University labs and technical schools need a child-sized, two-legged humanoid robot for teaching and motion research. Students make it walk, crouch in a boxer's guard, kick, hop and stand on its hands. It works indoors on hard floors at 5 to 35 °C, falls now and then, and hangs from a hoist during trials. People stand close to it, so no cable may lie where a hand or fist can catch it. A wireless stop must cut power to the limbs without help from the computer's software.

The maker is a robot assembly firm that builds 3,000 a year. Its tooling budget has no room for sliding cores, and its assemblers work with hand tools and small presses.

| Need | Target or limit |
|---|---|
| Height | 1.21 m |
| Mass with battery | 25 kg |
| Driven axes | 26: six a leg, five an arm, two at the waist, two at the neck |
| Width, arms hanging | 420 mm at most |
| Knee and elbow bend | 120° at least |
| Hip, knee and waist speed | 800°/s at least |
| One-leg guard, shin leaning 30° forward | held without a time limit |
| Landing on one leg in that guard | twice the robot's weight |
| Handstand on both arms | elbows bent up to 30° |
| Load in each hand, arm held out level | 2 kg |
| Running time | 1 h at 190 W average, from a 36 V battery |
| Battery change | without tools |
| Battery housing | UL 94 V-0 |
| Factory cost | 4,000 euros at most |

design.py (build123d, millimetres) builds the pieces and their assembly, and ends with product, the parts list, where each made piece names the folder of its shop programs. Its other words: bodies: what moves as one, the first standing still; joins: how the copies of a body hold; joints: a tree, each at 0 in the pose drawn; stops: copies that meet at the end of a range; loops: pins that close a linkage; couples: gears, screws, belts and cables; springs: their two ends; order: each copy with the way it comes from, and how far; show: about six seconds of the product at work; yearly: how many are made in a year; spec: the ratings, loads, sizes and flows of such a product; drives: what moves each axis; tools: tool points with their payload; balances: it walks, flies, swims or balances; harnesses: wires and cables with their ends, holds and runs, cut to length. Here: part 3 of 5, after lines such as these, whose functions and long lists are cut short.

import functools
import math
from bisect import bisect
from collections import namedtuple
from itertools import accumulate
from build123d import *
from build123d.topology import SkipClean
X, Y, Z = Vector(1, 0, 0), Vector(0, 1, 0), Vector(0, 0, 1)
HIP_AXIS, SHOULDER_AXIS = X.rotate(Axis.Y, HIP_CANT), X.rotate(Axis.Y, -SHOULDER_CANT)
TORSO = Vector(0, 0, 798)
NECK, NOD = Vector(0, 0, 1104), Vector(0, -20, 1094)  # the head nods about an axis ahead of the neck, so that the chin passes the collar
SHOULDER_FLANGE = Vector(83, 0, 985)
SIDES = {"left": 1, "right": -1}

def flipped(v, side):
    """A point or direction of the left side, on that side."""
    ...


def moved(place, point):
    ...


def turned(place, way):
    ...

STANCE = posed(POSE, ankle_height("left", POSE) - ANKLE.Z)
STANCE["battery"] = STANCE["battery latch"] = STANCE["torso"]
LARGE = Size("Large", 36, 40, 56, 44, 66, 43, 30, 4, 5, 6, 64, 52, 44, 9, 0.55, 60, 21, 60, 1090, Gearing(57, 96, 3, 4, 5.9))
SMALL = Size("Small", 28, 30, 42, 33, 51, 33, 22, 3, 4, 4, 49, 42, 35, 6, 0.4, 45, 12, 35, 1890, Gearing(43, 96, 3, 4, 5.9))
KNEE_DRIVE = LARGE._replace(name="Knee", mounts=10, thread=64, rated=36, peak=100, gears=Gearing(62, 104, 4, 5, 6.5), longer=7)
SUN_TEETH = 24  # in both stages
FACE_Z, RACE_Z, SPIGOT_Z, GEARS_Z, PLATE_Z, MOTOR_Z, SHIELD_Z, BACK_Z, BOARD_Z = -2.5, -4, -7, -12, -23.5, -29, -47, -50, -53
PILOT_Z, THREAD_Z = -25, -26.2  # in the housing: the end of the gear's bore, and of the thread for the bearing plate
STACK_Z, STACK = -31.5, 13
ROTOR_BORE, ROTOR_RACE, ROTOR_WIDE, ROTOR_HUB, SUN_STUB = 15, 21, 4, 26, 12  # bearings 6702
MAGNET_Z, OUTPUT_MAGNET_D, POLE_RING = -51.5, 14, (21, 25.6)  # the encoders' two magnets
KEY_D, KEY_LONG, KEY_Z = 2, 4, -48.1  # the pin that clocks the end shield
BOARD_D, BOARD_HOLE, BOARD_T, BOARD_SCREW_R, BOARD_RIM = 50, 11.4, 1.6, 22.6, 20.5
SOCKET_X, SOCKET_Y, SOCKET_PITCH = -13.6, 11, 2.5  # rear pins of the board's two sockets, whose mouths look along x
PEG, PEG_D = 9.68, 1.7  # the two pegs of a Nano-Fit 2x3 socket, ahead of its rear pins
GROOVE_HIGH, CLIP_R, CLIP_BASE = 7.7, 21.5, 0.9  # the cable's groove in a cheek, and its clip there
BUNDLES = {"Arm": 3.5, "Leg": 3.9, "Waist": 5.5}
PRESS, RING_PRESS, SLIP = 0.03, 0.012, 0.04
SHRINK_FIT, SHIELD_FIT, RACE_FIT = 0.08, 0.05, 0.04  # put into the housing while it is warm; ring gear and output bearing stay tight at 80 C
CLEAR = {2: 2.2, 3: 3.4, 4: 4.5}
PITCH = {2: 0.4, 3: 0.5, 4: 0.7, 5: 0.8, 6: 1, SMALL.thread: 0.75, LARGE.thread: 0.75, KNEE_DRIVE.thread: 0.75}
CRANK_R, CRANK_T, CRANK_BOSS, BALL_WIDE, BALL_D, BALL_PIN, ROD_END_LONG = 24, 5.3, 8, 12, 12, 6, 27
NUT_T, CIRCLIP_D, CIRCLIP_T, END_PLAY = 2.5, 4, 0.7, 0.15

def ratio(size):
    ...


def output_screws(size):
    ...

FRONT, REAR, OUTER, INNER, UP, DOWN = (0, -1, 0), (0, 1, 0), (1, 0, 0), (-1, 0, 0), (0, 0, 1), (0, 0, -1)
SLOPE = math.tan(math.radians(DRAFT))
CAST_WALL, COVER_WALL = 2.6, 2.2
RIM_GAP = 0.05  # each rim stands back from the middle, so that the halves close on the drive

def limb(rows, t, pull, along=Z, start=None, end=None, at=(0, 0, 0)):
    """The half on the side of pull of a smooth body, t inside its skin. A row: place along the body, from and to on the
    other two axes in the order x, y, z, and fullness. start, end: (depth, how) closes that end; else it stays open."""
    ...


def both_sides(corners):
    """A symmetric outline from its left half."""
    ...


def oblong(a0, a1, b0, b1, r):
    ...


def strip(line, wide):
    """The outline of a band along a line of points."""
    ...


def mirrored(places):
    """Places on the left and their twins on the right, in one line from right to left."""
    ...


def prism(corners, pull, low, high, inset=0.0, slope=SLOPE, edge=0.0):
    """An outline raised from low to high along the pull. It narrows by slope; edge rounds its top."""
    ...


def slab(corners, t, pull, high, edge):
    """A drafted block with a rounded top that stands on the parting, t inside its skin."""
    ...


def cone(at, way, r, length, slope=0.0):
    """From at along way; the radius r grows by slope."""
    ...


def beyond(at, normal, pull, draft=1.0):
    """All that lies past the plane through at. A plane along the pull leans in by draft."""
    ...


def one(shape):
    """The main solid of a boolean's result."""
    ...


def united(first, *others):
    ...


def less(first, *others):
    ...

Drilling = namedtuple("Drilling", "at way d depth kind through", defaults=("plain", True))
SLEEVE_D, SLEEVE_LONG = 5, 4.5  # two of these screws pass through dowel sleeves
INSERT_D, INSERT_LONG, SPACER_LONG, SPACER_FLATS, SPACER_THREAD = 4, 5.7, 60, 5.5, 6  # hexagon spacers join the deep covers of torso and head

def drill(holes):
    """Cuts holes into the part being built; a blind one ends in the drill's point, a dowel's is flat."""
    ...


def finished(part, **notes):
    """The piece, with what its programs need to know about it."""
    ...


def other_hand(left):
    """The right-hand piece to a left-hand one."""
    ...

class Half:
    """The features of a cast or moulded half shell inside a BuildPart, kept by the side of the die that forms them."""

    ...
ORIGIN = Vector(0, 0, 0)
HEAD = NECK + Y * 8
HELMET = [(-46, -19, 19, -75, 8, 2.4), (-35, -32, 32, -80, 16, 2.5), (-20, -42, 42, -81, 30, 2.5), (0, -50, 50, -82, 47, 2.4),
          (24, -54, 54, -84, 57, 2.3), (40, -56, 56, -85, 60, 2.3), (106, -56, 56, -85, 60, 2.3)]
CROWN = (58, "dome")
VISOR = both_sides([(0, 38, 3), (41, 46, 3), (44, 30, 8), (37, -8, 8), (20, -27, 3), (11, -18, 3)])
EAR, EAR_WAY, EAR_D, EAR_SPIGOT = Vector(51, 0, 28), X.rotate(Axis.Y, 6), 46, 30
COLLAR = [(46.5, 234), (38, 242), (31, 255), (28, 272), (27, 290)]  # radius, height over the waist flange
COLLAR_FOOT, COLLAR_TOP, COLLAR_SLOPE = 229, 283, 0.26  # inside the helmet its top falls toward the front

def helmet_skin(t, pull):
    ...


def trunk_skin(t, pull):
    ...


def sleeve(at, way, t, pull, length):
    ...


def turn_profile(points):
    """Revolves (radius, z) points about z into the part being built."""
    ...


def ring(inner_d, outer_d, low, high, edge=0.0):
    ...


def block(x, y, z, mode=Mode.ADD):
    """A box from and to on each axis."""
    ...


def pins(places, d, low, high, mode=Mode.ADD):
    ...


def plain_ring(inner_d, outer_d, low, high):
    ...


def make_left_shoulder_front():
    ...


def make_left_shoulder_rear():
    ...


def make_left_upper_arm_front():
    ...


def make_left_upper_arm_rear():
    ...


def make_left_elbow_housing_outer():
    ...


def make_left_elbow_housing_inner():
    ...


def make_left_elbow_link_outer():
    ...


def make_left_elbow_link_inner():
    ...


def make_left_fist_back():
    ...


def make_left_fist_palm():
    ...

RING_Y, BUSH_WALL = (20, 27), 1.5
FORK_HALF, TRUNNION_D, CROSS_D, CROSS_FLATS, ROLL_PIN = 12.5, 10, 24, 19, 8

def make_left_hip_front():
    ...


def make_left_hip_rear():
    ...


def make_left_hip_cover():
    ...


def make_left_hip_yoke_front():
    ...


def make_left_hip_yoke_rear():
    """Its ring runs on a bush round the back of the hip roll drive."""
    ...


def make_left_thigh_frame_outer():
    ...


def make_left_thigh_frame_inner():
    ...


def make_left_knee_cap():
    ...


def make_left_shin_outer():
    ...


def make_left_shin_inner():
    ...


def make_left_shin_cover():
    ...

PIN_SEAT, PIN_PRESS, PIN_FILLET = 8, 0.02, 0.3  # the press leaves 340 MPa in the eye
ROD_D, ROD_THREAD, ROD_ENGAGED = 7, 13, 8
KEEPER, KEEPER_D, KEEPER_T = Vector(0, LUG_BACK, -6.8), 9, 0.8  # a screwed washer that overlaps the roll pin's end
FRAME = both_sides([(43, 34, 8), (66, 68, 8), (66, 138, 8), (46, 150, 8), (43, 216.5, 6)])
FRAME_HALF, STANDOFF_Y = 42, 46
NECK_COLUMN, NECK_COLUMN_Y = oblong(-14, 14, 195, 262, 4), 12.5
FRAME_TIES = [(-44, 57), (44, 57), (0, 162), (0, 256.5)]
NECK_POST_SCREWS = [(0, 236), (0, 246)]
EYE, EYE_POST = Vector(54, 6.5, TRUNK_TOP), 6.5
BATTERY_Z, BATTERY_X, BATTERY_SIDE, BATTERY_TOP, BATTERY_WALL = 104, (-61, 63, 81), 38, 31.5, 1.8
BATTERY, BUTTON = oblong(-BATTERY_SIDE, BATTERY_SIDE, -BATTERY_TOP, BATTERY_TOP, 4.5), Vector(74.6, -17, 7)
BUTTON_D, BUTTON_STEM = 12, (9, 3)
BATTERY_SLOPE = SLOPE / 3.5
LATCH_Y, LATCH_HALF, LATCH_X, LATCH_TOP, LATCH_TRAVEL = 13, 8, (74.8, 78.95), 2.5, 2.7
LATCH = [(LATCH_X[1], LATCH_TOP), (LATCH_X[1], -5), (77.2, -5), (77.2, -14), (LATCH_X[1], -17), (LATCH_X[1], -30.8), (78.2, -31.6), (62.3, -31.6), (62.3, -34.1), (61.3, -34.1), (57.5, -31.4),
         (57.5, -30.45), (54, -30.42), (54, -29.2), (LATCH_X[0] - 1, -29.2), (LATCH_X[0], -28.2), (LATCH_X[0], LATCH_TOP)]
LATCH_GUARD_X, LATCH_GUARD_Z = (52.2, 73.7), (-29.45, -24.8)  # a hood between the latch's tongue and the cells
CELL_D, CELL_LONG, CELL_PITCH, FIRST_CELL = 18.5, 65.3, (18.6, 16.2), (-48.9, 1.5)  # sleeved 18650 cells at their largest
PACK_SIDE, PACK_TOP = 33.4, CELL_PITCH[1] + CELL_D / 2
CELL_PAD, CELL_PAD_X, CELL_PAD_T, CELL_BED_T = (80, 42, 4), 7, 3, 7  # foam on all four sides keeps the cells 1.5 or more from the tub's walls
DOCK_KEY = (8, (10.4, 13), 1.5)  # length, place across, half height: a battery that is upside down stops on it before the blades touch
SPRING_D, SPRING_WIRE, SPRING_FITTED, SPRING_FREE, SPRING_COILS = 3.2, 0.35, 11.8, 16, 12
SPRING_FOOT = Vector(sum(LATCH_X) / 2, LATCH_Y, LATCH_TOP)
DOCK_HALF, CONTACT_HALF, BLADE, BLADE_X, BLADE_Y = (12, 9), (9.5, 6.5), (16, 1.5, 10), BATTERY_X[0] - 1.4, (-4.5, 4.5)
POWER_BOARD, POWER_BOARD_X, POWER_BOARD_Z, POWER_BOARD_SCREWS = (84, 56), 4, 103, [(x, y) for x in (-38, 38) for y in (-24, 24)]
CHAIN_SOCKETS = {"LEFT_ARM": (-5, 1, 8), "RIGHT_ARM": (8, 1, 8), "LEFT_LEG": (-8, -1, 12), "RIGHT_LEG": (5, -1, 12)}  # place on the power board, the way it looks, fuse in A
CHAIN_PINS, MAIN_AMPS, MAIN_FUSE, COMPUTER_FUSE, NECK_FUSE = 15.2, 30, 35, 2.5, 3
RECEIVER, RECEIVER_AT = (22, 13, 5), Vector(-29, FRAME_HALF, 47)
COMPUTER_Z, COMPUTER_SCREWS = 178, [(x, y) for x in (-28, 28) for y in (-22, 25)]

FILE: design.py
SPEAKER_Z, SPEAKER_SCREWS, BADGE_Z = 154, [(0, -26), (0, 26)], 199
SPEAKER_D, SPEAKER_MOUTH, SPEAKER_DEEP, SPEAKER_GASKET = 40, 34, 24, (3, 2)  # the gasket free and squeezed
MICROPHONE_X, MICROPHONE_HOLE_Z, MICROPHONE_Z, MICROPHONE_SCREWS = (-33, -11, 11, 33), 223, 206, [(-20, 0), (20, 0)]
MICROPHONE_Y, MICROPHONE_D, BOOT_D, BOOT_HIGH = 44, 2.6, 5.4, (3, 2.35)  # a boot, free and squeezed, seals each microphone to its duct
CABLE_WINDOW, WAIST_WINDOW = oblong(-28, 28, 138, 154, 4), oblong(-15, 15, 51.5, 64, 4)
CHEST_TIES = [(-24, 222.5, 45), (24, 222.5, 45), (-29, 63, 58), (29, 63, 58)]
FLANK_TIES = [(-57, 40, 34), (57, 40, 34)]
BACK_SCREWS = [(-47, 137), (47, 137)]
FLANK_SCREWS = [(-58, 88), (58, 88)]
CHEST_LINE = both_sides([(25, 15, 4), (33, 30, 4), (38, 70, 4), (44, 134, 3), (60, 139, 3), (68, 155, 3), (130, 155, 3), (130, 270, 3)])
BACK_LINE = both_sides([(34, 13, 6), (46, 40, 8), (50, 100, 8), (60, 135, 8), (70, 155, 4), (130, 155, 3), (130, 270, 3)])
CHEST_GROOVES, CHEST_GROOVE_WIDE = [[(14, SPEAKER_Z), (32, 132), (47, 135.5)], [(12, 81), (26, 68), (41, 75.5)]], 4
BADGE = [(-25, BADGE_Z + 14, 4), (25, BADGE_Z + 14, 4), (0, BADGE_Z - 24, 6)]
BADGE_Y, BADGE_T, BADGE_WAY = 68.6, 2, -Y.rotate(Axis.X, -19.5)  # the lens lies flush in the chest's slope
BADGE_BACK = Vector(0, -BADGE_Y, BADGE_Z + 0.3) - BADGE_WAY * BADGE_T
PORTS = [(-16, 0, 207.5, 214), (7, 16, 209, 212.5)]  # from and to across the back and up it
HANDLE, HANDLE_Z, HANDLE_Y, HANDLE_SCREWS = oblong(-52, 52, -9, 9, 6), 193, 59, (-43, 43)


def frame_skin(t, pull):
    sleeves = [*(sleeve(flipped(SHOULDER_FLANGE - TORSO, side), flipped(-SHOULDER_AXIS, side), t, pull, 58 - t) for side in SIDES), sleeve(ORIGIN, Z, t, pull, 50)]
    posts = [prism(oblong(x - EYE_POST, x + EYE_POST, 206, EYE.Z + 0.1, 1), pull, -2 - 0.1 * t, 13 - t, t) for x in (-EYE.X, EYE.X) if pull == REAR]
    return united(slab(FRAME, t, pull, FRAME_HALF, 3.6), slab(NECK_COLUMN, t, pull, NECK_COLUMN_Y, 3), *sleeves, *posts)


def torso_frame(pull):
    """Closes round the waist yaw and both shoulder pitch drives, and forms the battery's tunnel"""
    half = Half(frame_skin, pull, TORSO)
    half.trim(Z * 6, -Z)
    half.cradle("waist yaw", saddles=(-8, -36))
    for side in SIDES:
        half.trim(flipped(SHOULDER_FLANGE - TORSO - SHOULDER_AXIS * 5, side), flipped(SHOULDER_AXIS, side))
        half.trim(flipped(X * 84, side), flipped(X, side))
        half.cradle("shoulder pitch", side, saddles=(-11, -32), reach=2)
    half.notch(oblong(55, 80, BATTERY_Z - BATTERY_TOP - 0.9, BATTERY_Z + BATTERY_TOP + 1, 1), BATTERY_SIDE + 0.6, SLOPE / 2)
    half.notch(oblong(-80, -55, BATTERY_Z - DOCK_HALF[1] - 0.3, BATTERY_Z + DOCK_HALF[1] + 0.3, 1), DOCK_HALF[0], SLOPE / 2)
    tunnel = Pos(Z * BATTERY_Z) * prism(BATTERY, INNER, -80, 80, -0.5, BATTERY_SLOPE)
    for reach, z in ((70, BATTERY_Z - BATTERY_TOP - 1.7), (43, BATTERY_Z + BATTERY_TOP - 2.3)):  # four rails guide the battery by its corners
        half.inside.append(less(prism(oblong(-reach, reach, z, z + 4, 0), pull, BATTERY_SIDE - 5.2, 45, slope=-SLOPE), tunnel))
    half.ties(FRAME_TIES, heads=pull == FRONT)
    for x, z in FRAME_TIES[:2]:
        half.buttress((x, z), (math.copysign(0.83, x), 0, -0.56))
    for x, z, _ in CHEST_TIES[2:]:
        half.recess(half.spot(x, z, 30), 13)
    half.window(CABLE_WINDOW, 34)
    return half


def standoff(half, x, z, high=STANDOFF_Y):
    half.added.append(cone(half.spot(x, z, FRAME_HALF - 2), half.way, 3.7, high - FRAME_HALF + 2, -2 * SLOPE))
    half.holes.append(Drilling(half.spot(x, z, high), -half.way, 3, high - FRAME_HALF + CAST_WALL + 0.6, "tap"))


def make_torso_frame_front():
    with BuildPart() as part:
        half = torso_frame(FRONT)
        for x, z in [(x, SPEAKER_Z + z) for x, z in SPEAKER_SCREWS] + [(0, BADGE_Z + 4)]:
            standoff(half, x, z)
        for x, z in MICROPHONE_SCREWS:
            standoff(half, x, MICROPHONE_Z + z, MICROPHONE_Y)
        for x in (-28, 28):
            half.window(oblong(x - 20, x + 20, 82, 122, 8), 34)
        return half.finish(part)


def make_torso_frame_rear():
    with BuildPart() as part:
        half = torso_frame(REAR)
        half.window(WAIST_WINDOW, 34)
        for x, z in [(POWER_BOARD_X + x, POWER_BOARD_Z + z) for x, z in POWER_BOARD_SCREWS] + [(x, COMPUTER_Z + z) for x, z in COMPUTER_SCREWS] + BACK_SCREWS + FLANK_SCREWS:
            standoff(half, x, z)
        for x, z in NECK_POST_SCREWS:
            half.boss(Vector(x, NECK_COLUMN_Y - 7, z), 6.6)
            half.holes.append(Drilling(Vector(x, NECK_COLUMN_Y, z), -Y, 3, 7.5, "tap"))
        for side in SIDES:
            eye = flipped(EYE, side)
            half.rib(eye - Z * 4, Z, EYE_POST, 5.4)
            half.holes.append(Drilling(eye, -Z, 6, 7.6, "tap"))
        return half.finish(part)


def torso_shell(pull, line, upper):
    """The chest or back above the line, or the flanks below it."""
    half = Half(trunk_skin, pull, TORSO, COVER_WALL, cast=False)
    if upper:
        half.outside.append(less(prism(oblong(-140, 140, -30, 280, 3), pull, -3, 88), prism(line, pull, -4, 90, -0.3, SLOPE / 3)))
        half.reliefs.append(cone(Z * (COLLAR_FOOT - 0.1), Z, COLLAR[0][0] + 0.55, 20))
    else:
        half.outside.append(prism(line, pull, -4, 90, -0.4, -SLOPE / 3))
        half.reliefs.append(cone(-Z * 5, Z, LARGE.r + 1.5, 12))
        low, high = BATTERY_Z - BATTERY_TOP - 1.3, BATTERY_Z + BATTERY_TOP + 1.3
        half.notch(oblong(66, 100, low, high, 1), BATTERY_SIDE + 0.7, SLOPE / 2)
        half.added.append(less(one(trunk_skin(-0.7, pull) & prism(oblong(-100, -66, low, high, 0), pull, -0.3, BATTERY_SIDE)), trunk_skin(0.8, pull)))  # a raised panel opposite the battery
    half.reliefs += [cone(flipped(SHOULDER_FLANGE - TORSO + SHOULDER_AXIS, side), flipped(-SHOULDER_AXIS, side), LARGE.r + 1.5, 5.5) for side in SIDES]
    half.spacer_ties(CHEST_TIES if upper else FLANK_TIES, heads=pull == REAR)
    return half


def make_chest():
    with BuildPart() as part:
        half = torso_shell(FRONT, CHEST_LINE, True)
        half.seams([mirrored(line) for line in CHEST_GROOVES], 60, CHEST_GROOVE_WIDE, 0.8)
        half.window(oblong(-13, 13, SPEAKER_Z - 1.5, SPEAKER_Z + 1.5, 1), 75, slope=SLOPE / 2)  # the speaker's slot, in the upper groove
        lip, r = half.spot(0, SPEAKER_Z, STANDOFF_Y + SPEAKER_DEEP + SPEAKER_GASKET[1]), (SPEAKER_D + SPEAKER_MOUTH) / 4
        half.inside.append(less(cone(lip, FRONT, r + 0.6, 10, SLOPE / 2), cone(lip + Y, FRONT, r - 0.6, 12, -SLOPE / 2)))
        for x in MICROPHONE_X:
            lip = half.spot(x, MICROPHONE_HOLE_Z, MICROPHONE_Y + 2 + BOOT_HIGH[1])
            half.inside.append(less(cone(lip, FRONT, BOOT_D / 2 - 0.2, 14, SLOPE / 3), cone(lip + Y, FRONT, MICROPHONE_D / 2, 16, -SLOPE / 3)))
            half.window(oblong(x - 0.7, x + 0.7, MICROPHONE_HOLE_Z - 0.7, MICROPHONE_HOLE_Z + 0.7, 0.55), 51, slope=SLOPE / 2)
        half.inside.append(less(prism(BADGE, FRONT, 55, 90, -1.8, -SLOPE / 2), beyond(BADGE_BACK - BADGE_WAY * 1.6, -BADGE_WAY, FRONT)))
        half.outside.append(less(prism(BADGE, FRONT, 58, 90, -0.35, -SLOPE / 3), beyond(BADGE_BACK - BADGE_WAY * RIM_GAP, -BADGE_WAY, FRONT)))
        half.outside.append(prism([(x, z, 0) for x, z, _ in BADGE], FRONT, 57, 80, 4.2, -SLOPE))
        return half.finish(part)


def make_badge():
    """A flat lens."""
    with BuildPart() as part:
        add(prism([(x, (z - BADGE_Z) / -BADGE_WAY.Y, r) for x, z, r in BADGE], UP, 0, BADGE_T, 0.2))
    return part.part

def make_back():
    with BuildPart() as part:
        half = torso_shell(REAR, BACK_LINE, True)
        bed = [(x, z + HANDLE_Z, r) for x, z, r in HANDLE]
        half.inside.append(prism(bed, REAR, HANDLE_Y - COVER_WALL, 90, -2.4, -SLOPE))
        half.outside.append(prism(bed, REAR, HANDLE_Y, 90, -0.3, -SLOPE))
        for x in HANDLE_SCREWS:
            half.boss(Vector(x, HANDLE_Y - 7.5, HANDLE_Z), 6)
            half.outside.append(cone((x, HANDLE_Y - 8, HANDLE_Z), Y, 1.07, 9, SLOPE / 3))
        for x, z in BACK_SCREWS:
            half.well(Vector(x, STANDOFF_Y + 3, z), pad=3)
        for k in range(4):
            half.window(oblong(-15 - 2 * k, 15 + 2 * k, 158 + 5 * k, 160.2 + 5 * k, 0), 64)
        for hand in (1, -1):
            for k in range(8):
                half.window(strip([(hand * (58 + k / 2), 160 + 4 * k), (hand * (65 + k / 2), 157 + 4 * k)], 1.2), 50, slope=SLOPE / 2)
        half.pierce(mirrored([(30, 211)]), 51, 3)
        for x0, x1, z0, z1 in PORTS:
            half.window(oblong(x0 - 1.8, x1 + 1.8, (z0 + z1) / 2 - 3.8, (z0 + z1) / 2 + 3.8, 1), 50)
        for x in (-EYE.X, EYE.X):
            half.notch(oblong(x - EYE_POST - 0.6, x + EYE_POST + 0.6, EYE.Z - 8, EYE.Z + 8, 1), 13.4)
        return half.finish(part)


def make_front_flanks():
    with BuildPart() as part:
        half = torso_shell(FRONT, CHEST_LINE, False)
        for side in (OUTER, INNER):
            half.cross_drill(side, [*((-5 - 4.4 * k, 28) for k in range(6)), (-7, 56), (-20, 11)])
        return half.finish(part)


def make_rear_flanks():
    with BuildPart() as part:
        half = torso_shell(REAR, BACK_LINE, False)
        for x, z in FLANK_SCREWS:
            half.well(Vector(x, STANDOFF_Y + 3, z), pad=3)
        return half.finish(part)


def make_back_handle():
    with BuildPart() as part:
        half = Half(lambda t, pull: slab(HANDLE, t, pull, 13, 4), UP, wall=COVER_WALL, cast=False)
        half.inside.append(prism(oblong(-35, 35, -12, 3, 4), UP, 3, 20, slope=-SLOPE))
        half.window(oblong(-33, 33, -14, 1, 3), 5.2)
        for x in HANDLE_SCREWS:
            half.well(Vector(x, 0, 3), pad=3)
        return half.finish(part)


def collar_skin(t, pull):
    foot, top = COLLAR_FOOT - 2 - t, COLLAR[-1][1] + 3 + t
    points = [Vector(r + 0.5 - t, 0, z - t * (r - COLLAR[-1][0]) / 30) for r, z in COLLAR]
    flare = Edge.make_spline([*points[:-1], Vector(points[-1].X, 0, top)])
    rest = Wire.make_polygon([flare @ 1, (0, 0, top), (0, 0, foot), (points[0].X, 0, foot), points[0]], close=False)
    return Pos(Vector(pull) * -0.6) * Rot(0, 0, -90 * pull[1]) * Solid.revolve(Face(Wire([flare, *rest.edges()])), 360, Axis.Z)


def collar(pull):
    """Half the collar; its foot is bonded into the neckline of the chest or the back."""
    half = Half(collar_skin, pull, wall=2, cast=False)
    half.trim(Z * COLLAR_TOP, (0, -COLLAR_SLOPE, 1))
    half.trim(Z * COLLAR_FOOT, -Z)
    return half


def make_collar_front():
    with BuildPart() as part:
        return collar(FRONT).finish(part)


def make_collar_rear():
    with BuildPart() as part:
        half = collar(REAR)
        half.pierce([(0, 252), (0, 266)], 24.5, 3)
        return half.finish(part)


def latch_slot(low, high):
    return oblong(LATCH_Y - LATCH_HALF - 0.45, LATCH_Y + LATCH_HALF + 0.45, low, high, 0)


def make_battery_case():
    """A deep tub, with a keyed window for the contacts and a slot in its rim for the latch."""
    with BuildPart() as part:
        half = Half(lambda t, pull: prism(BATTERY, pull, -BATTERY_X[1] - 1 - t, -BATTERY_X[0] - t, t, BATTERY_SLOPE), INNER, wall=BATTERY_WALL, base=-BATTERY_X[1], cast=False)
        half.notch(latch_slot(-35, -25), -57.2, SLOPE / 2)
        half.notch(latch_slot(-30.6, -26), -53.5, BATTERY_SLOPE)
        (side, top), (_, (_, reach), key) = (c + 0.5 for c in CONTACT_HALF), DOCK_KEY
        upper = [(-side, top, 1), (side, top, 1), (side, key + 0.8, 0), (reach + 0.8, key + 0.8, 0)]
        half.window([*upper, *((y, -z, r) for y, z, r in upper[::-1])], 56)
        return half.finish(part)


def make_battery_lid():
    """With the latch's pocket, slots and spring seat, the ring round the button, and holes for the charge lamps. Its sides stand out of the curved flank, for thumb and fingers."""
    with BuildPart() as part:
        half = Half(lambda t, pull: prism(BATTERY, pull, BATTERY_X[1] - 1 - t, BATTERY_X[2] - t, t, SLOPE / 2, 3 - t), OUTER, wall=BATTERY_WALL, base=BATTERY_X[1], cast=False)
        half.pad(oblong(LATCH_Y - 14, LATCH_Y + 14, -20, 2, 4), LATCH_X[0] - 1.85)
        half.window(oblong(LATCH_Y - 12, LATCH_Y + 12, -18, 0, 2.5), LATCH_X[0] - 0.25)
        for low, high in ((-35, -17.5), (-0.5, 4)):
            half.notch(latch_slot(low, high), LATCH_X[1] + 0.3, SLOPE / 3.5)
        seat = LATCH_TOP + SPRING_FITTED + 0.08
        half.pad([(LATCH_Y + y, seat + z, 0) for y, z, _ in both_sides([(1.9, 0, 0), (1.9, -2.6, 0), (3.2, -2.6, 0), (3.2, 1.6, 0)])], LATCH_X[0])
        half.boss(BUTTON + X * 1.4, 26)
        half.recess(BUTTON + X * 3.2, 22)
        half.recess(BUTTON, BUTTON_D + 0.8)
        for y in (4, 10, 16, 22):
            half.recess(Vector(BATTERY_X[2] - 3, y, 10), 2)
        return half.finish(part)


def make_battery_latch():
    """A finger pushes it up by the notch; the pin guides the spring and ends the travel."""
    with BuildPart() as part:
        for pull in (FRONT, REAR):
            add(prism([(x, z, 0) for x, z in LATCH], pull, 0, LATCH_HALF, slope=SLOPE / 3))
        pins([(SPRING_FOOT.X, 0)], 2.2, LATCH_TOP - 1, LATCH_TOP + SPRING_FITTED - LATCH_TRAVEL)
    return part.part


def make_latch_guard():
    """Open below and toward the lid's face; its sides are bonded to the lid."""
    (end, mouth), (foot, roof), side = LATCH_GUARD_X, LATCH_GUARD_Z, LATCH_HALF + 2
    with BuildPart() as part:
        half = Half(lambda t, pull: prism(oblong(-side, side, foot - 4, roof, 1.2), pull, -mouth - 1 - t, -end - t, t, BATTERY_SLOPE), INNER, wall=1.2, base=-mouth, cast=False)
        half.trim(Vector(mouth, 0, foot), -Z, 0.6)
        return half.finish(part)


def make_battery_button():
    """A cap on the stem of the pack's switch; its flange keeps it in the lid."""
    r, (stem, deep) = BUTTON_D / 2, BUTTON_STEM
    with BuildPart() as part:
        turn_profile([(0, deep), (stem / 2, deep), (stem / 2 + 0.1, 0), (r + 1, 0), (r + 0.95, 1), (r, 1), (r - 0.1, deep + 1.5), (0, deep + 1.5)])
        fillet(part.edges().group_by(Axis.Z)[-1].filter_by(GeomType.CIRCLE), 0.8)
    return part.part


def foam_pad(thick):
    with BuildPart() as part:
        with BuildSketch():
            RectangleRounded(*CELL_PAD)
        extrude(amount=thick)
    return part.part


def make_cell_pad():
    return foam_pad(CELL_PAD_T)


def make_cell_bed():
    return foam_pad(CELL_BED_T)


def make_latch_spring():
    return plain_ring(SPRING_D - 2 * SPRING_WIRE, SPRING_D, 0, SPRING_FITTED)


def make_battery_contact():
    with BuildPart() as part:
        with Locations((BLADE_X, 0, 0)):
            Box(*BLADE)
    return part.part


def blade_slots(spare=0.0):
    with Locations(*[(BLADE_X + spare, y, 0) for y in BLADE_Y]):
        Box(*BLADE, mode=Mode.SUBTRACT)


def dock_key(spare=0.0, mode=Mode.ADD):
    long, (near, far), high = DOCK_KEY
    block((BATTERY_X[0], BATTERY_X[0] + long + spare), (near - spare, far + spare), (-high - spare, high + spare), mode)


def make_cell_pack():
    """Twenty 18650 cells with their nickel strips under insulating card, protection board, contact block, switch and charge lamps"""
    with BuildPart() as part:
        with Locations(*[Plane.XZ * Pos(FIRST_CELL) * Pos(CELL_PITCH[0] * (k + 0.5 * (row == 0)), CELL_PITCH[1] * row) for row in (-1, 0, 1) for k in range(7 - (row == 0))]):
            Cylinder(CELL_D / 2, CELL_LONG)
        for y in (-PACK_SIDE, PACK_SIDE - 1):
            block((-58, 68), (y, y + 1), (-20, 23))
        block((BATTERY_X[0] + BATTERY_WALL, -50), (-33, 33), (-4.5, 4.5))
        block((BATTERY_X[0] + 0.2, -53.5), *((-c, c) for c in CONTACT_HALF))
        blade_slots(0.4)
        dock_key(0.6, Mode.SUBTRACT)
        block((72.9, 74), (-12, 24), (7, 11.4))
        block((67, 74), (-33, -10), (2, 12))
        add(cone(BUTTON - X * 1.5, X, BUTTON_STEM[0] / 2, BUTTON_STEM[1] + 1.5))
    return part.part


def make_battery_dock():
    """A blade socket whose groove sits in the frame's wall, and on whose flange the battery stops"""
    with BuildPart() as part:
        block((-70, -62), (-DOCK_HALF[0], DOCK_HALF[0]), (-DOCK_HALF[1], DOCK_HALF[1]))
        for x in ((-62.8, BATTERY_X[0]), (-72, -66.2)):
            block(x, (-DOCK_HALF[0] - 2, DOCK_HALF[0] + 2), (-DOCK_HALF[1] - 2, DOCK_HALF[1] + 2))
        dock_key()
        blade_slots()
    return part.part


def make_power_board():
    with BuildPart() as part:
        with BuildSketch():
            Rectangle(*POWER_BOARD)
            with Locations(*POWER_BOARD_SCREWS):
                Circle(1.6, mode=Mode.SUBTRACT)
            with Locations(*[(x + aside, way * (CHAIN_PINS + PEG)) for x, way, _ in CHAIN_SOCKETS.values() for aside in (SOCKET_PITCH, -SOCKET_PITCH)]):
                Circle(PEG_D / 2, mode=Mode.SUBTRACT)
        extrude(amount=BOARD_T)
    return part.part


def make_stop_receiver():
    """Its wire aerial is left undrawn"""
    with BuildPart() as part:
        Box(*RECEIVER, align=(Align.CENTER, Align.CENTER, Align.MIN))
    return part.part


FAN_AT, FAN_SCREWS, SINK_TOP = (0, -13), [(-12, -25), (12, -1)], 8


def make_computer():
    """A bought module: board, heat sink, sockets along both sides, and the ports that show in the back."""
    with BuildPart() as part:
        block((-36, 36), (-28, 36), (0, BOARD_T))
        block((-16, 16), (-28, 2), (BOARD_T, SINK_TOP))
        for x in (-8, -4, 0, 4, 8):
            block((x - 1.2, x + 1.2), (-28, 2), (3, SINK_TOP), Mode.SUBTRACT)
        for x in (-36, 29):
            block((x, x + 7), (-17, 9), (BOARD_T, 7.5))
        for x in (-24, 18):
            block((x, x + 6), (-28, -23), (BOARD_T, 7.5))
        for x0, x1, z0, z1 in PORTS:
            block((-x1, -x0), (z0 - COMPUTER_Z, z1 - COMPUTER_Z), (BOARD_T, 9))
        pins(COMPUTER_SCREWS, 3.2, 0, BOARD_T, Mode.SUBTRACT)
        pins(FAN_SCREWS, 3, 2, SINK_TOP, Mode.SUBTRACT)
    return part.part


def make_fan():
    with BuildPart() as part:
        with BuildSketch():
            RectangleRounded(30, 30, 2.5)
            Circle(14, mode=Mode.SUBTRACT)
            Circle(7)
            with PolarLocations(10.5, 7):
                Rectangle(8, 1, rotation=20)
        extrude(amount=7)
        pins([(x - FAN_AT[0], y - FAN_AT[1]) for x, y in FAN_SCREWS], 3.2, 0, 7, Mode.SUBTRACT)
    return part.part


def make_speaker():
    with BuildPart() as part:
        block((-5, 5), (-30, 30), (0, 2))
        turn_profile([(0, 0), (SPEAKER_D / 2, 0), (SPEAKER_D / 2, SPEAKER_DEEP), (SPEAKER_MOUTH / 2, SPEAKER_DEEP), (6, SPEAKER_DEEP - 4), (0, SPEAKER_DEEP - 3)])
        pins(SPEAKER_SCREWS, CLEAR[3], 0, 2, Mode.SUBTRACT)
    return part.part


def make_speaker_gasket():
    return plain_ring(SPEAKER_MOUTH, SPEAKER_D, 0, SPEAKER_GASKET[0])


def make_badge_lamp():
    with BuildPart() as part:
        block((-9, 9), (-13, 4), (0, 2))
        block((-4, 4), (-12, -4), (2, 12))
        pins([(0, 0)], CLEAR[3], 0, 2, Mode.SUBTRACT)
    return part.part


def make_lifting_eye():
    with BuildPart() as part:
        turn_profile([(0, -10), (3, -10), (3, 0), (5.5, 0), (4.5, 3), (0, 3)])
        with Locations(Plane.YZ * Pos(0, 10.2)):
            Torus(7.8, 2)
    return part.part


# ---------------------------------------------------------------- Neck and head
SERVO_LONG, SERVO_HALF, SERVO_END, HORN_END = (-10, 35), 12.5, 16, 20
HORN_SCREWS, SERVO_FOOT_SCREWS, SERVO_SIDE_SCREWS = [(-6.5, 0), (6.5, 0)], [(-NOD.Y, -8), (-NOD.Y, 8)], [(29, -6), (29, 6)]
BRACKET_T, POST_T, YOKE_WEB, YOKE_WIDE, BRACKET_WIDE = 3, 6, 34, 23.5, 42
POST_TOP, POST_WIDE = NOD.Z - TORSO.Z - SERVO_HALF, 27
NECK_POST = [(0, 231), (POST_T, 231), (POST_T, POST_TOP), (-15, POST_TOP), (-15, POST_TOP - POST_T), (0, POST_TOP - POST_T)]
NECK_YOKE = [(-HORN_END, -6), (-HORN_END, YOKE_WEB), (HORN_END, YOKE_WEB), (HORN_END, -6), (HORN_END + BRACKET_T, -6), (HORN_END + BRACKET_T, YOKE_WEB + BRACKET_T),
             (-HORN_END - BRACKET_T, YOKE_WEB + BRACKET_T), (-HORN_END - BRACKET_T, -6)]
HORN_TOP = NOD.Z - NECK.Z + YOKE_WEB + BRACKET_T + SERVO_END + HORN_END
HEAD_BRACKET, HEAD_BRACKET_Y, HEAD_SCREWS = (46, 26), 36, [(x, HORN_TOP + z) for z in (8, 21) for x in (-16, 16)]
CAMERA_Y, CAMERA_Z, CAMERA_TAB, CAMERA_SCREWS = -55, 24, 16, [(-12, 30), (12, 30)]
HELMET_TIES = [(-34, 68, 50), (34, 68, 50)]
TEMPLE_PANEL, CHEEK_PANEL, CHEEK_SEAM = [(42, 48.5), (45.5, 70), (60, 66), (60, 48.5)], oblong(-60, 60, -24, 21, 0), ((0, -38.5, 0), (0, 1, -0.2))
EAR_SEAM, CHIN = [(53.2, 58), (50.5, 55), (48.5, 38)], both_sides([(27, -50, 2), (25, -30, 3), (12, -13, 3)])
BROW = both_sides([(0, 72, 6), (17, 76, 5), (22, 100, 3)])


def helmet(pull):
    half = Half(helmet_skin, pull, wall=COVER_WALL, cast=False)
    half.trim(Z * -24, (0, 0.2 if pull == FRONT else 0.4, -1))
    half.trim(Z * -14, (0, 0.7 if pull == FRONT else 0.05, -1))
    half.reliefs += [cone(flipped(EAR + EAR_WAY, side), flipped(-EAR_WAY, side), EAR_SPIGOT / 2, 6) for side in SIDES]
    half.spacer_ties(HELMET_TIES, heads=pull == REAR)
    return half


def make_helmet_front():
    with BuildPart() as part:
        half = helmet(FRONT)
        half.window(VISOR, 22, slope=SLOPE / 2)
        half.outside.append(less(prism(BROW, FRONT, 42, 90, slope=-SLOPE), limb(HELMET, 0.9, FRONT, end=CROWN)))
        for x, z in CAMERA_SCREWS:
            half.post(Vector(x, CAMERA_Y - CAMERA_TAB, CAMERA_Z + z))
        floor = limb(HELMET, 0.5, FRONT, end=CROWN)
        half.outside += [less(prism([(hand * x, z, 0) for x, z in TEMPLE_PANEL], FRONT, 29, 70, slope=-SLOPE), floor) for hand in (1, -1)]
        half.outside += prism(CHEEK_PANEL, FRONT, 20, 68, slope=-SLOPE).cut(floor, beyond(*CHEEK_SEAM, FRONT)).solids()
        half.added.append(less(one(limb(HELMET, -1.2, FRONT, end=CROWN) & prism(CHIN, FRONT, 45, 90)), limb(HELMET, 1, FRONT, end=CROWN)))
        for side in (OUTER, INNER):
            half.cross_drill(side, [(-34, 25), (-34, 58), (-47, 86)], 1.5)
        half.seams([[(hand * 40, 52), (hand * 37.5, 63)] for hand in (1, -1)], 45, 0.6, 0.5)
        return half.finish(part)


def make_helmet_rear():
    with BuildPart() as part:
        half = helmet(REAR)
        half.outside.append(less(prism(oblong(-47, 47, 51, 52.2, 0), REAR, 20, 70, slope=-SLOPE / 2), limb(HELMET, 0.8, REAR, end=CROWN)))
        half.seams([mirrored([(22, 67), (32, 55)]), *([(hand * x, z) for x, z in EAR_SEAM] for hand in (1, -1))], 12, 0.4)
        for x, z in HEAD_SCREWS:
            half.post(NECK - HEAD + Vector(x, HEAD_BRACKET_Y, z))
        x, z = HEAD_SCREWS[1]
        for web in ([(-x, z - 16), (-x, 110)], [(x, z - 16), (x, 110)], [(-x, z), (x, z)]):  # webs tie the posts to the crown and to each other
            half.inside.append(prism(strip(web, 1.2), REAR, (NECK - HEAD).Y + HEAD_BRACKET_Y + 0.5, 70, slope=-SLOPE / 3.5))
        return half.finish(part)


def make_visor():
    """Bonded behind the helmet's window, which it overlaps all round."""
    with BuildPart() as part:
        half = Half(lambda t, pull: limb(HELMET, COVER_WALL + 0.15 + t, pull, end=CROWN), FRONT, wall=1.8, base=40, cast=False)
        half.trim(Z * 50.5, Z)
        half.trim(Z * -32, -Z)
        return half.finish(part)


def make_ear_disc():
    r, spigot = EAR_D / 2, EAR_SPIGOT / 2 - 0.1
    with BuildPart() as part:
        turn_profile([(0, 3.6), (spigot - 2, 3.2), (spigot - 1.5, -3), (spigot - 0.3, -3), (spigot, -2.6), (spigot, 0), (r, 0), (r - 0.4, 1.4), (16, 4.4), (14.4, 4.4), (13.6, 5.6), (0, 6.2)])
    return part.part


def make_neck_post():
    """An angle on the frame's column; the pitch servo lies on it."""
    holes = [Drilling((x, POST_T, z), FRONT, CLEAR[3], POST_T + 0.6) for x, z in NECK_POST_SCREWS]
    holes += [Drilling((z, NOD.Y + x - NECK_COLUMN_Y, POST_TOP), DOWN, CLEAR[3], POST_T + 0.6) for x, z in SERVO_SIDE_SCREWS]
    with BuildPart() as part:
        with BuildSketch(Plane.YZ):
            Polygon(*NECK_POST, align=None)
        extrude(amount=POST_WIDE / 2, both=True)
        drill(holes)
    return finished(part, holes=holes)


def make_neck_yoke():
    holes = [Drilling((hand * (HORN_END + BRACKET_T), y, 0), (-hand, 0, 0), CLEAR[3], BRACKET_T + 0.6) for hand in (1, -1) for y, _ in HORN_SCREWS]
    holes += [Drilling((x, 0, YOKE_WEB + BRACKET_T), DOWN, CLEAR[3], BRACKET_T + 0.6) for _, x in SERVO_FOOT_SCREWS]
    with BuildPart() as part:
        with BuildSketch(Plane.XZ):
            Polygon(*NECK_YOKE, align=None)
        extrude(amount=YOKE_WIDE / 2, both=True)
        drill(holes)
    return finished(part, holes=holes)


def make_head_bracket():
    """An angle; its outer corner lies along x."""
    holes = [Drilling((0, y - HEAD_BRACKET_Y, 0), UP, CLEAR[3], BRACKET_T + 0.6) for y, _ in HORN_SCREWS]
    holes += [Drilling((x, 0, z - HORN_TOP), FRONT, CLEAR[3], BRACKET_T + 0.6) for x, z in HEAD_SCREWS]
    with BuildPart() as part:
        with BuildSketch(Plane.YZ):
            Polygon(*HEAD_ANGLE, align=None)
        extrude(amount=BRACKET_WIDE / 2, both=True)
        drill(holes)
    return finished(part, holes=holes)


HEAD_ANGLE = [(0, 0), (0, HEAD_BRACKET[1]), (-BRACKET_T, HEAD_BRACKET[1]), (-BRACKET_T, BRACKET_T), (-HEAD_BRACKET[0], BRACKET_T), (-HEAD_BRACKET[0], 0)]


def make_neck_servo():
    """Its two bus sockets are left undrawn"""
    with BuildPart() as part:
        block(SERVO_LONG, (-SERVO_HALF, SERVO_HALF), (-SERVO_END, SERVO_END))
        fillet(part.edges().filter_by(Axis.Z), 3)
        pins([(0, 0)], 6.05, -SERVO_END, SERVO_END, Mode.SUBTRACT)
        pins(SERVO_FOOT_SCREWS, 3, -SERVO_END, -SERVO_END + 7, Mode.SUBTRACT)
        add([cone((x, SERVO_HALF, z), -Y, 1.5, 7) for x, z in SERVO_SIDE_SCREWS], mode=Mode.SUBTRACT)
    return part.part


def servo_output(hands):
    with BuildPart() as part:
        pins([(0, 0)], 6, -SERVO_END + (-1 if -1 in hands else 1), SERVO_END + 1)
        for hand in hands:
            low, high = sorted((hand * (SERVO_END + 0.1), hand * HORN_END))
            pins([(0, 0)], 20, low, high)
            pins(HORN_SCREWS, 3, low, high, Mode.SUBTRACT)
    return part.part


def make_pitch_servo_horn():
    return servo_output((1, -1))


def make_yaw_servo_horn():
    return servo_output((1,))


def make_stereo_camera():
    """Looks along z; a tab above it, cranked toward the brow, takes the screws."""
    with BuildPart() as part:
        block((-31, 31), (-8, 8), (-2, 0))
        for y, z in (((8, 20), (-2, 0)), ((20, 22), (-2, CAMERA_TAB)), ((22, 34), (CAMERA_TAB - 2, CAMERA_TAB))):
            block((-17, 17), y, z)
        block((-8, 8), (-6, 2), (-7, -2))
        pins([(-22, 0), (22, 0)], 12, 0, 11)
        pins(CAMERA_SCREWS, 3.2, CAMERA_TAB - 2, CAMERA_TAB, Mode.SUBTRACT)
    return part.part


def make_microphone_array():
    """A strip with a microphone behind each of the chest's four holes, and two ears for its screws and sockets."""
    with BuildPart() as part:
        block((-37, 37), (3, 11.5), (0, 2))
        for ear, socket in (((-37, -15), (-35, -27)), ((15, 37), (27, 35))):
            block(ear, (-4, 4), (0, 2))
            block(socket, (-4, 1), (2, 5.5))
        level = MICROPHONE_HOLE_Z - MICROPHONE_Z
        for x in MICROPHONE_X:
            block((x - 4, x + 4), (11, level + 3), (0, 2))
        pins([(x, level) for x in MICROPHONE_X], MICROPHONE_D, 2, 3)
        pins(MICROPHONE_SCREWS, 3.2, 0, 2, Mode.SUBTRACT)
    return part.part


def make_microphone_boot():
    """Stretched over a microphone's capsule."""
    return plain_ring(MICROPHONE_D - 0.2, BOOT_D, 0, BOOT_HIGH[0])


# ---------------------------------------------------------------- Standard parts
def screw(kind, d, length):
    """The origin is the middle of the face that bears on the work, or of a sunk head's flat top; the shank points to -z."""
    r = d / 2
    head, high = {"cap": ({2: 1.9, 3: 2.75, 4: 3.5}.get(d), d), "button": (0.95 * d, 0.55 * d), "sunk": (1.12 * d, 0), "tapping": (2.75, 2.4)}[kind]
    top = {"cap": [(head, high), (head, 0), (r, 0)], "sunk": [(head, 0), (r, r - head)]}.get(kind, [(0.5 * d, high), (head, 0.3 * high), (head, 0), (r, 0)])
    with BuildPart() as part:
        turn_profile([(0, high), *top, (r, (0.8 if kind == "tapping" else 0.12) * d - length), (0.3 if kind == "tapping" else 0.77 * r, -length), (0, -length)])
        with BuildSketch(Plane.XY.offset(high)):
            RegularPolygon((0.45 if kind == "cap" else 0.36) * d, 6)
        extrude(amount=-0.35 * d, mode=Mode.SUBTRACT)
    return part.part


def make_rod_end():
    """M5, tapped; the ball's axis is z, the shank points along x."""
    with BuildPart() as part:
        Cylinder(8.5, 6)
        revolve(Face(Wire.make_polygon([(7, 0), (7, 2.7), (9, 2.7), (14, 4.4), (ROD_END_LONG, 4.4), (ROD_END_LONG, 0)])), Axis.X)
        Sphere(BALL_D / 2 + 0.03, mode=Mode.SUBTRACT)
        add(cone(X * ROD_END_LONG, -X, 2.5, ROD_ENGAGED + 3), mode=Mode.SUBTRACT)
    return part.part


def make_rod_end_ball():
    with BuildPart() as part:
        Sphere(BALL_D / 2)
        Cylinder(3.7, BALL_WIDE)
        Cylinder(BALL_PIN / 2, BALL_WIDE + 1, mode=Mode.SUBTRACT)
        chamfer(part.edges().filter_by(GeomType.CIRCLE).group_by(SortBy.RADIUS)[0], PIN_FILLET)
    return part.part


def make_circlip():
    with BuildPart() as part:
        ring(CIRCLIP_D, 9, 0, CIRCLIP_T)
        block((0, 6), (-1.67, 1.67), (0, CIRCLIP_T), Mode.SUBTRACT)
    return part.part


def make_keeper_washer():
    return plain_ring(3.2, KEEPER_D, 0, KEEPER_T)


def make_dowel_sleeve():
    with BuildPart() as part:
        ring(3.2, SLEEVE_D - 0.01, -SLEEVE_LONG / 2, SLEEVE_LONG / 2, 0.25)
    return part.part


def make_threaded_insert():
    return plain_ring(3, INSERT_D, -INSERT_LONG, 0)


def make_cover_spacer():
    """Its stud points to -z."""
    with BuildPart() as part:
        with BuildSketch():
            RegularPolygon(SPACER_FLATS / 2, 6, major_radius=False)
        extrude(amount=SPACER_LONG)
        pins([(0, 0)], 3, -SPACER_THREAD, 0)
        chamfer(part.edges().group_by(Axis.Z)[0], 0.3)
        pins([(0, 0)], 3, SPACER_LONG - SPACER_THREAD, SPACER_LONG, Mode.SUBTRACT)
    return part.part


def make_lock_nut():
    with BuildPart() as part:
        with BuildSketch():
            RegularPolygon(4, 6, major_radius=False)
            Circle(2.5, mode=Mode.SUBTRACT)
        extrude(amount=NUT_T)
    return part.part


def cable_clip(d):
    """Sticks on with the face z = 0; the cable lies along x."""
    r = d / 2
    with BuildPart() as part:
        block((-2, 2), (-r - 0.8, r + 0.8), (0, CLIP_BASE + d + 0.6))
        add(cone((-3, 0, CLIP_BASE + r), X, r, 6), mode=Mode.SUBTRACT)
        block((-3, 3), (0.8, 1.2), (CLIP_BASE + r, CLIP_BASE + d + 1), Mode.SUBTRACT)
    return part.part


def make_hip_bush():
    return plain_ring(2 * LARGE.r + 0.2, 2 * (LARGE.r + BUSH_WALL) + SHRINK_FIT, *RING_Y)


def make_pitch_bush():
    return plain_ring(TRUNNION_D + SLIP, TRUNNION_D + 2 + SHIELD_FIT, FORK_HALF, FORK_HALF + 6)


def make_roll_bush():
    return plain_ring(ROLL_PIN + SLIP, ROLL_PIN + 2 + SHIELD_FIT, -9, 9)


def make_roll_pin():
    with BuildPart() as part:
        ring(0, ROLL_PIN + RING_PRESS, 0, 36, 0.5)
        pins([(0, 0)], 4.2, 28, 36, Mode.SUBTRACT)  # tapped for a puller
    return part.part


# ---------------------------------------------------------------- Right-hand pieces
def make_right_shoulder_front():
    return other_hand(make_left_shoulder_front())


def make_right_shoulder_rear():
    return other_hand(make_left_shoulder_rear())


def make_right_upper_arm_front():
    return other_hand(make_left_upper_arm_front())


def make_right_upper_arm_rear():
    return other_hand(make_left_upper_arm_rear())


def make_right_elbow_housing_outer():
    return other_hand(make_left_elbow_housing_outer())


def make_right_elbow_housing_inner():
    return other_hand(make_left_elbow_housing_inner())


def make_right_elbow_link_outer():
    return other_hand(make_left_elbow_link_outer())


def make_right_elbow_link_inner():
    return other_hand(make_left_elbow_link_inner())


def make_right_fist_back():
    return other_hand(make_left_fist_back())


def make_right_fist_palm():
    return other_hand(make_left_fist_palm())


def make_right_hip_front():
    return other_hand(make_left_hip_front())


def make_right_hip_rear():
    return other_hand(make_left_hip_rear())


def make_right_hip_cover():
    return other_hand(make_left_hip_cover())


def make_right_hip_yoke_front():
    return other_hand(make_left_hip_yoke_front())


def make_right_hip_yoke_rear():
    return other_hand(make_left_hip_yoke_rear())


def make_right_thigh_frame_outer():
    return other_hand(make_left_thigh_frame_outer())


def make_right_thigh_frame_inner():
    return other_hand(make_left_thigh_frame_inner())


def make_right_knee_cap():
    return other_hand(make_left_knee_cap())


def make_right_shin_outer():
    return other_hand(make_left_shin_outer())


def make_right_shin_inner():
    return other_hand(make_left_shin_inner())


def make_right_shin_cover():
    return other_hand(make_left_shin_cover())


# ---------------------------------------------------------------- List of pieces
WHITE_PAINT, BLUE_PAINT, BLACK_PAINT = "#f2f2f0 paint", "#4a5f8e paint", "#1c1c1f paint"
WHITE, BLUE, BLACK = "#f2f2f0 plastic", "#4a5f8e plastic", "#1c1c1f plastic"
DIE_CAST, BAR, EXTRUDED = "aluminium A380", "aluminium 6061-T6", "aluminium 6063-T6"
PIECES = {}


def made(material, finish, *names, handed=False):
    for name in [f"{side.title()} {name}" for name in names for side in SIDES] if handed else names:
        PIECES[name] = {"folder": name.lower().replace(" ", "_"), "material": material, "finish": finish}


def bought(name, what, grams, finish, material=None, threads=()):
    PIECES[name] = {"bought": what, "grams": grams, "finish": finish, **({"material": material} if material else {}), **({"threads": list(threads)} if threads else {})}


def drive_piece(size, name):
    """The knee drive shares with the large one each piece that it has none of its own for."""
    return next(piece for piece in (f"{size.name} {name}", f"{LARGE.name} {name}", name.capitalize()) if piece in PIECES)


def thread(d, start, end, male=False):
    return {"male": male, "d": d, "pitch": PITCH[d], "from": list(start), "to": list(end)}


made(DIE_CAST, WHITE_PAINT, "hip front", "hip rear", "hip yoke front", "hip yoke rear", "upper arm front", "upper arm rear", "elbow housing outer", "elbow housing inner", "elbow link inner", handed=True)
made(DIE_CAST, BLUE_PAINT, "thigh frame outer", "thigh frame inner", "shin outer", "shin inner", "shoulder front", "shoulder rear", "elbow link outer", handed=True)
made(DIE_CAST, BLUE_PAINT, "Pelvis front", "Pelvis rear")
made(DIE_CAST, BLACK_PAINT, "Waist block front", "Waist block rear", "Torso frame front", "Torso frame rear")
made("PC-ABS", WHITE, "hip cover", "shin cover", handed=True)
made("PC-ABS", BLACK, "knee cap", handed=True)
made("TPU", "#26262a rubber", "fist back", "fist palm", handed=True)
made("PC-ABS", WHITE, "Hip cap", "Thigh cover left", "Thigh cover right", "Shoe", "Chest", "Back", "Helmet front", "Helmet rear")
made("PC-ABS", BLUE, "Knee disc", "Joint cap", "Waist cap", "Front flanks", "Rear flanks", "Collar front", "Collar rear", "Ear disc")
made("PC-ABS", BLACK, "Calf cover", "Rod guard", "Elbow cap", "Hip drum front", "Hip drum rear", "Back handle")
made("PC-ABS V0", BLUE, "Battery case", "Battery lid", "Battery button", "Latch guard")
made("foam", "black rubber", "Cell pad", "Cell bed", "Speaker gasket")
made("silicone", "black rubber", "Microphone boot")
made("zinc", BLACK_PAINT, "Battery latch")
made("stainless steel 304", "stainless steel", "Latch spring")
made("PA6-GF30", BLUE, "Forearm outer", "Forearm inner")
made("PC", "#0b0b0e plastic", "Visor")
made("PC", "#9fe3f5 plastic", "Badge")
made("rubber NR", "black rubber", "Sole")
made(BAR, "black anodised aluminium", "Foot plate")
made(EXTRUDED, "aluminium", "Neck post", "Neck yoke", "Head bracket")
made("alloy steel 42CrMo4", "blackened steel", "Ankle cross", "Upper push rod", "Lower push rod", "Ankle crank", "Crank pin", "Foot shaft")
made("aluminium 7075-T6", "aluminium", "Rotor shaft", "Knee rotor shaft")
made("stainless steel 304", "stainless steel", "Large cable tube", "Small cable tube", "Knee cable tube")
made("PA6", "white plastic", "Large cable guide", "Small cable guide")
made("FR4", "green plastic", "Driver board", "Power board")
# Output bearings, gear sets, motors and ring magnets are made to the robot maker's order, in sizes that no catalogue lists
for size, rating, grams in ((LARGE, 4.9, (27, 33)), (SMALL, 4.2, (19, 17))):
    made(BAR, "aluminium", *(f"{size.name} {name}" for name in ("end shield", "output flange", "coupler")))
    bearing = f"crossed roller bearing {size.bore} x {size.race} x 8, sealed on both sides, {rating} kN"
    bought(f"{size.name} bearing outer ring", bearing, grams[0], "steel")
    bought(f"{size.name} bearing inner ring", bearing, grams[1], "steel")
    bought(f"{size.name} output magnet", f"ring magnet {OUTPUT_MAGNET_D} x {size.tube} x 1.5, magnetised across, for the output's absolute encoder", 1.2, "nickel")

for size, grams in ((LARGE, (33, 112, 10, 135, 62)), (SMALL, (26, 58, 10, 84, 24)), (KNEE_DRIVE, (46, 149, 12, 192, 95))):
    for name, male in (("drive housing", False), ("bearing plate", True)):
        made(BAR, "aluminium", f"{size.name} {name}")
        PIECES[f"{size.name} {name}"]["threads"] = [thread(size.thread, (0, 0, MOTOR_Z), (0, 0, THREAD_Z - 0.2 * male), male)]
    gears = (f"two-stage planetary reducer set {ratio(size):.4g}:1, module {size.module}, {SUN_TEETH} and {size.gears.teeth} teeth, {size.gears.ring} mm knurled ring, "
             f"hollow sun with knurled stub, {size.peak} N m peak")
    motor = f"frameless torque motor {size.stator} x {STACK + size.longer}, bore {size.gap}, 36 V, {size.rated / ratio(size) / 0.94:.2f} N m, with thermistor"
    bought(f"{size.name} ring gear", gears, grams[0], "blackened steel")
    bought(f"{size.name} planet carrier", gears, grams[1], "steel", threads=[thread(size.screw, (x, y, SPIGOT_Z), (x, y, GEARS_Z - 1.5)) for x, y in output_screws(size)])
    bought(f"{size.name} sun gear", gears, grams[2], "steel")
    bought(f"{size.name} stator", motor, grams[3], "copper")
    bought(f"{size.name} rotor", motor, grams[4], "blackened steel")
for which in ("outer", "inner"):
    bought(f"Rotor bearing {which} ring", "ball bearing 6702-2RS, 15 x 21 x 4, 0.94 kN", 1.8, "steel")
    bought(f"Fork bearing {which} ring", "ball bearing 6804-2RS, 20 x 32 x 7, 4.0 kN, static 2.3 kN", 9, "steel")
bought("Rotor encoder magnet", f"encoder ring magnet {POLE_RING[1]} x {POLE_RING[0]}, 28 poles, on a steel hub of bore {ROTOR_BORE}", 2.6, "nickel")
ROD_END = f"female rod end M5, bore {BALL_PIN}, wide ball for 20 degrees of tilt, 5.3 kN"
bought("Rod end", ROD_END, 12, "steel", threads=[thread(5, (ROD_END_LONG, 0, 0), (ROD_END_LONG - ROD_ENGAGED - 3, 0, 0))])
bought("Rod end ball", ROD_END, 4, "chrome")
bought("Dowel sleeve", f"ground dowel sleeve {SLEEVE_D} x 3.2 x {SLEEVE_LONG}", 0.4, "steel")
bought("Cover spacer", f"male-female hexagon standoff M3 x {SPACER_LONG} + {SPACER_THREAD}, {SPACER_FLATS} across flats, aluminium", 4.3, "aluminium", BAR,
       [thread(3, (0, 0, 0), (0, 0, -SPACER_THREAD), True), thread(3, (0, 0, SPACER_LONG), (0, 0, SPACER_LONG - SPACER_THREAD))])
bought("Keeper washer", f"large washer ISO 7093, 3.2 x {KEEPER_D} x {KEEPER_T}", 0.35, "blackened steel")
bought("Hip bush", "polymer plain bearing bush 72 x 75 x 7", 3.5, "dark grey plastic", "acetal (POM)")
bought("Pitch bush", "wrapped plain bearing bush 10 x 12 x 6, PTFE-lined", 1.5, "bronze")
bought("Roll bush", "wrapped plain bearing bush 8 x 10 x 18, PTFE-lined", 3.7, "bronze")
for name, d in BUNDLES.items():
    bought(f"{name} cable clip", f"self-adhesive cable clip for {d} mm", 0.1, "white plastic", "PA6")
bought("Roll pin", "hardened pull dowel 8 m6 x 36", 13, "steel")
bought("Cell pack", "lithium-ion battery pack 10S2P of tabless 35 A 18650 cells, 36 V 6 Ah, 70 A, 0.06 ohm, charged to 41 V, with protection board, thermistor and power switch", 1060, "#3a8f6b plastic")
bought("Battery dock", "battery blade socket, 2 poles, 70 A, with leads", 16, BLACK)
bought("Battery contact", PIECES["Battery dock"]["bought"], 2, "brass", "brass C260")
bought("Computer", "8-core computer module 12 V 12 W with heat sink, Wi-Fi, Bluetooth, IMU, servo bus and four RS-485 ports", 85, "#1f4d33 plastic", threads=[thread(3, (x, y, SINK_TOP), (x, y, 2)) for x, y in FAN_SCREWS])
bought("Stop receiver", "2.4 GHz radio stop receiver 12 V with wire aerial; its relay contact opens on stop or loss of signal", 3, BLACK)
bought("Fan", "axial fan 30 x 30 x 7, 5 V 0.6 W", 6, BLACK)
bought("Speaker", "boxed loudspeaker 40 mm, 4 ohm 3 W", 31, BLACK)
bought("Badge lamp", "LED lamp module 5 V 0.3 W", 3, "white plastic")
bought("Lifting eye", "eye bolt M6, stainless A2, 75 kg", 9, "stainless steel", threads=[thread(6, (0, 0, 0), (0, 0, -10), True)])
bought("Stereo camera", "wide-angle stereo camera module, USB, 5 V 1.5 W", 18, BLACK)
bought("Microphone array", "four-microphone array module, USB, 5 V 0.3 W", 5, "#1f4d33 plastic")
SERVO = "serial bus servo 45 x 25 x 32, 12 V, 3 N m, with magnetic encoder"
bought("Neck servo", SERVO, 50, BLACK, threads=[*(thread(3, (x, y, -SERVO_END), (x, y, 7 - SERVO_END)) for x, y in SERVO_FOOT_SCREWS), *(thread(3, (x, SERVO_HALF, z), (x, SERVO_HALF - 7, z)) for x, z in SERVO_SIDE_SCREWS)])
for name, hands in (("Pitch", (1, -1)), ("Yaw", (1,))):
    bought(f"{name} servo horn", SERVO, 6, "aluminium", threads=[thread(3, (x, y, hand * HORN_END), (x, y, hand * (SERVO_END + 0.1))) for hand in hands for x, y in HORN_SCREWS])
# Machine screws are class 10.9 or 12.9 and come with a locking patch on the thread
SCREWS = {"Large output screw": ("cap", 4, 16), "Small output screw": ("cap", 3, 16), "Side screw": ("button", 4, 10), "Mounting screw": ("sunk", 3, 8), "Disc screw": ("sunk", 3, 10),
          "Crank screw": ("sunk", 3, 16), "Tie screw": ("cap", 3, 12), "Cover screw": ("button", 3, 8), "Short screw": ("button", 3, 6), "Board screw": ("cap", 2, 6),
          "Coupler screw": ("sunk", 4, 12), "Shell screw": ("tapping", 2.9, 9.5), "Shoe screw": ("tapping", 2.9, 13), "Shear screw": ("sunk", 4, 10)}
for name, (kind, d, length) in SCREWS.items():
    PIECES[name] = {"bought": {"cap": "ISO4762 M", "button": "ISO7380 M", "sunk": "ISO10642 M", "tapping": "TAPPING "}[kind] + f"{d}x{length}", "finish": "blackened steel"}
PIECES["Threaded insert"] = {"bought": f"INSERT M3x{INSERT_LONG}", "finish": "brass"}
PIECES["Lock nut"] = {"bought": "ISO4035 M5", "finish": "blackened steel"}
PIECES["Circlip"] = {"bought": f"DIN6799 {CIRCLIP_D}", "finish": "blackened steel"}
PIECES["Key pin"] = {"bought": f"ISO2338 {KEY_D}x{KEY_LONG}", "finish": "steel"}

# ---------------------------------------------------------------- Places, joins and order of assembly
PLACES, BODIES, JOINS, JOINTS, COUPLES, LOOPS, STOPS, SPRINGS, UNITS, CLIPS = {}, {"pelvis": []}, [], [], [], [], [], [], {}, {}


def facing(at, way, x=None):
    return (Plane(Vector(at), z_dir=Vector(way)) if x is None else Plane(Vector(at), x, Vector(way))).location


def put(piece, body, place):
    """Adds a copy, given its place on the upright robot, and names it."""
    PLACES.setdefault(piece, []).append(STANCE[body] * place)
    BODIES.setdefault(body, []).append(f"{piece}-{len(PLACES[piece])}")
    return BODIES[body][-1]


def hinge(name, on, moves, at, axis, span=None):
    JOINTS.append({"name": name, "type": "hinge", "on": on, "moves": moves, "at": moved(STANCE[on], at), "axis": turned(STANCE[on], axis), **({"range": span} if span else {})})
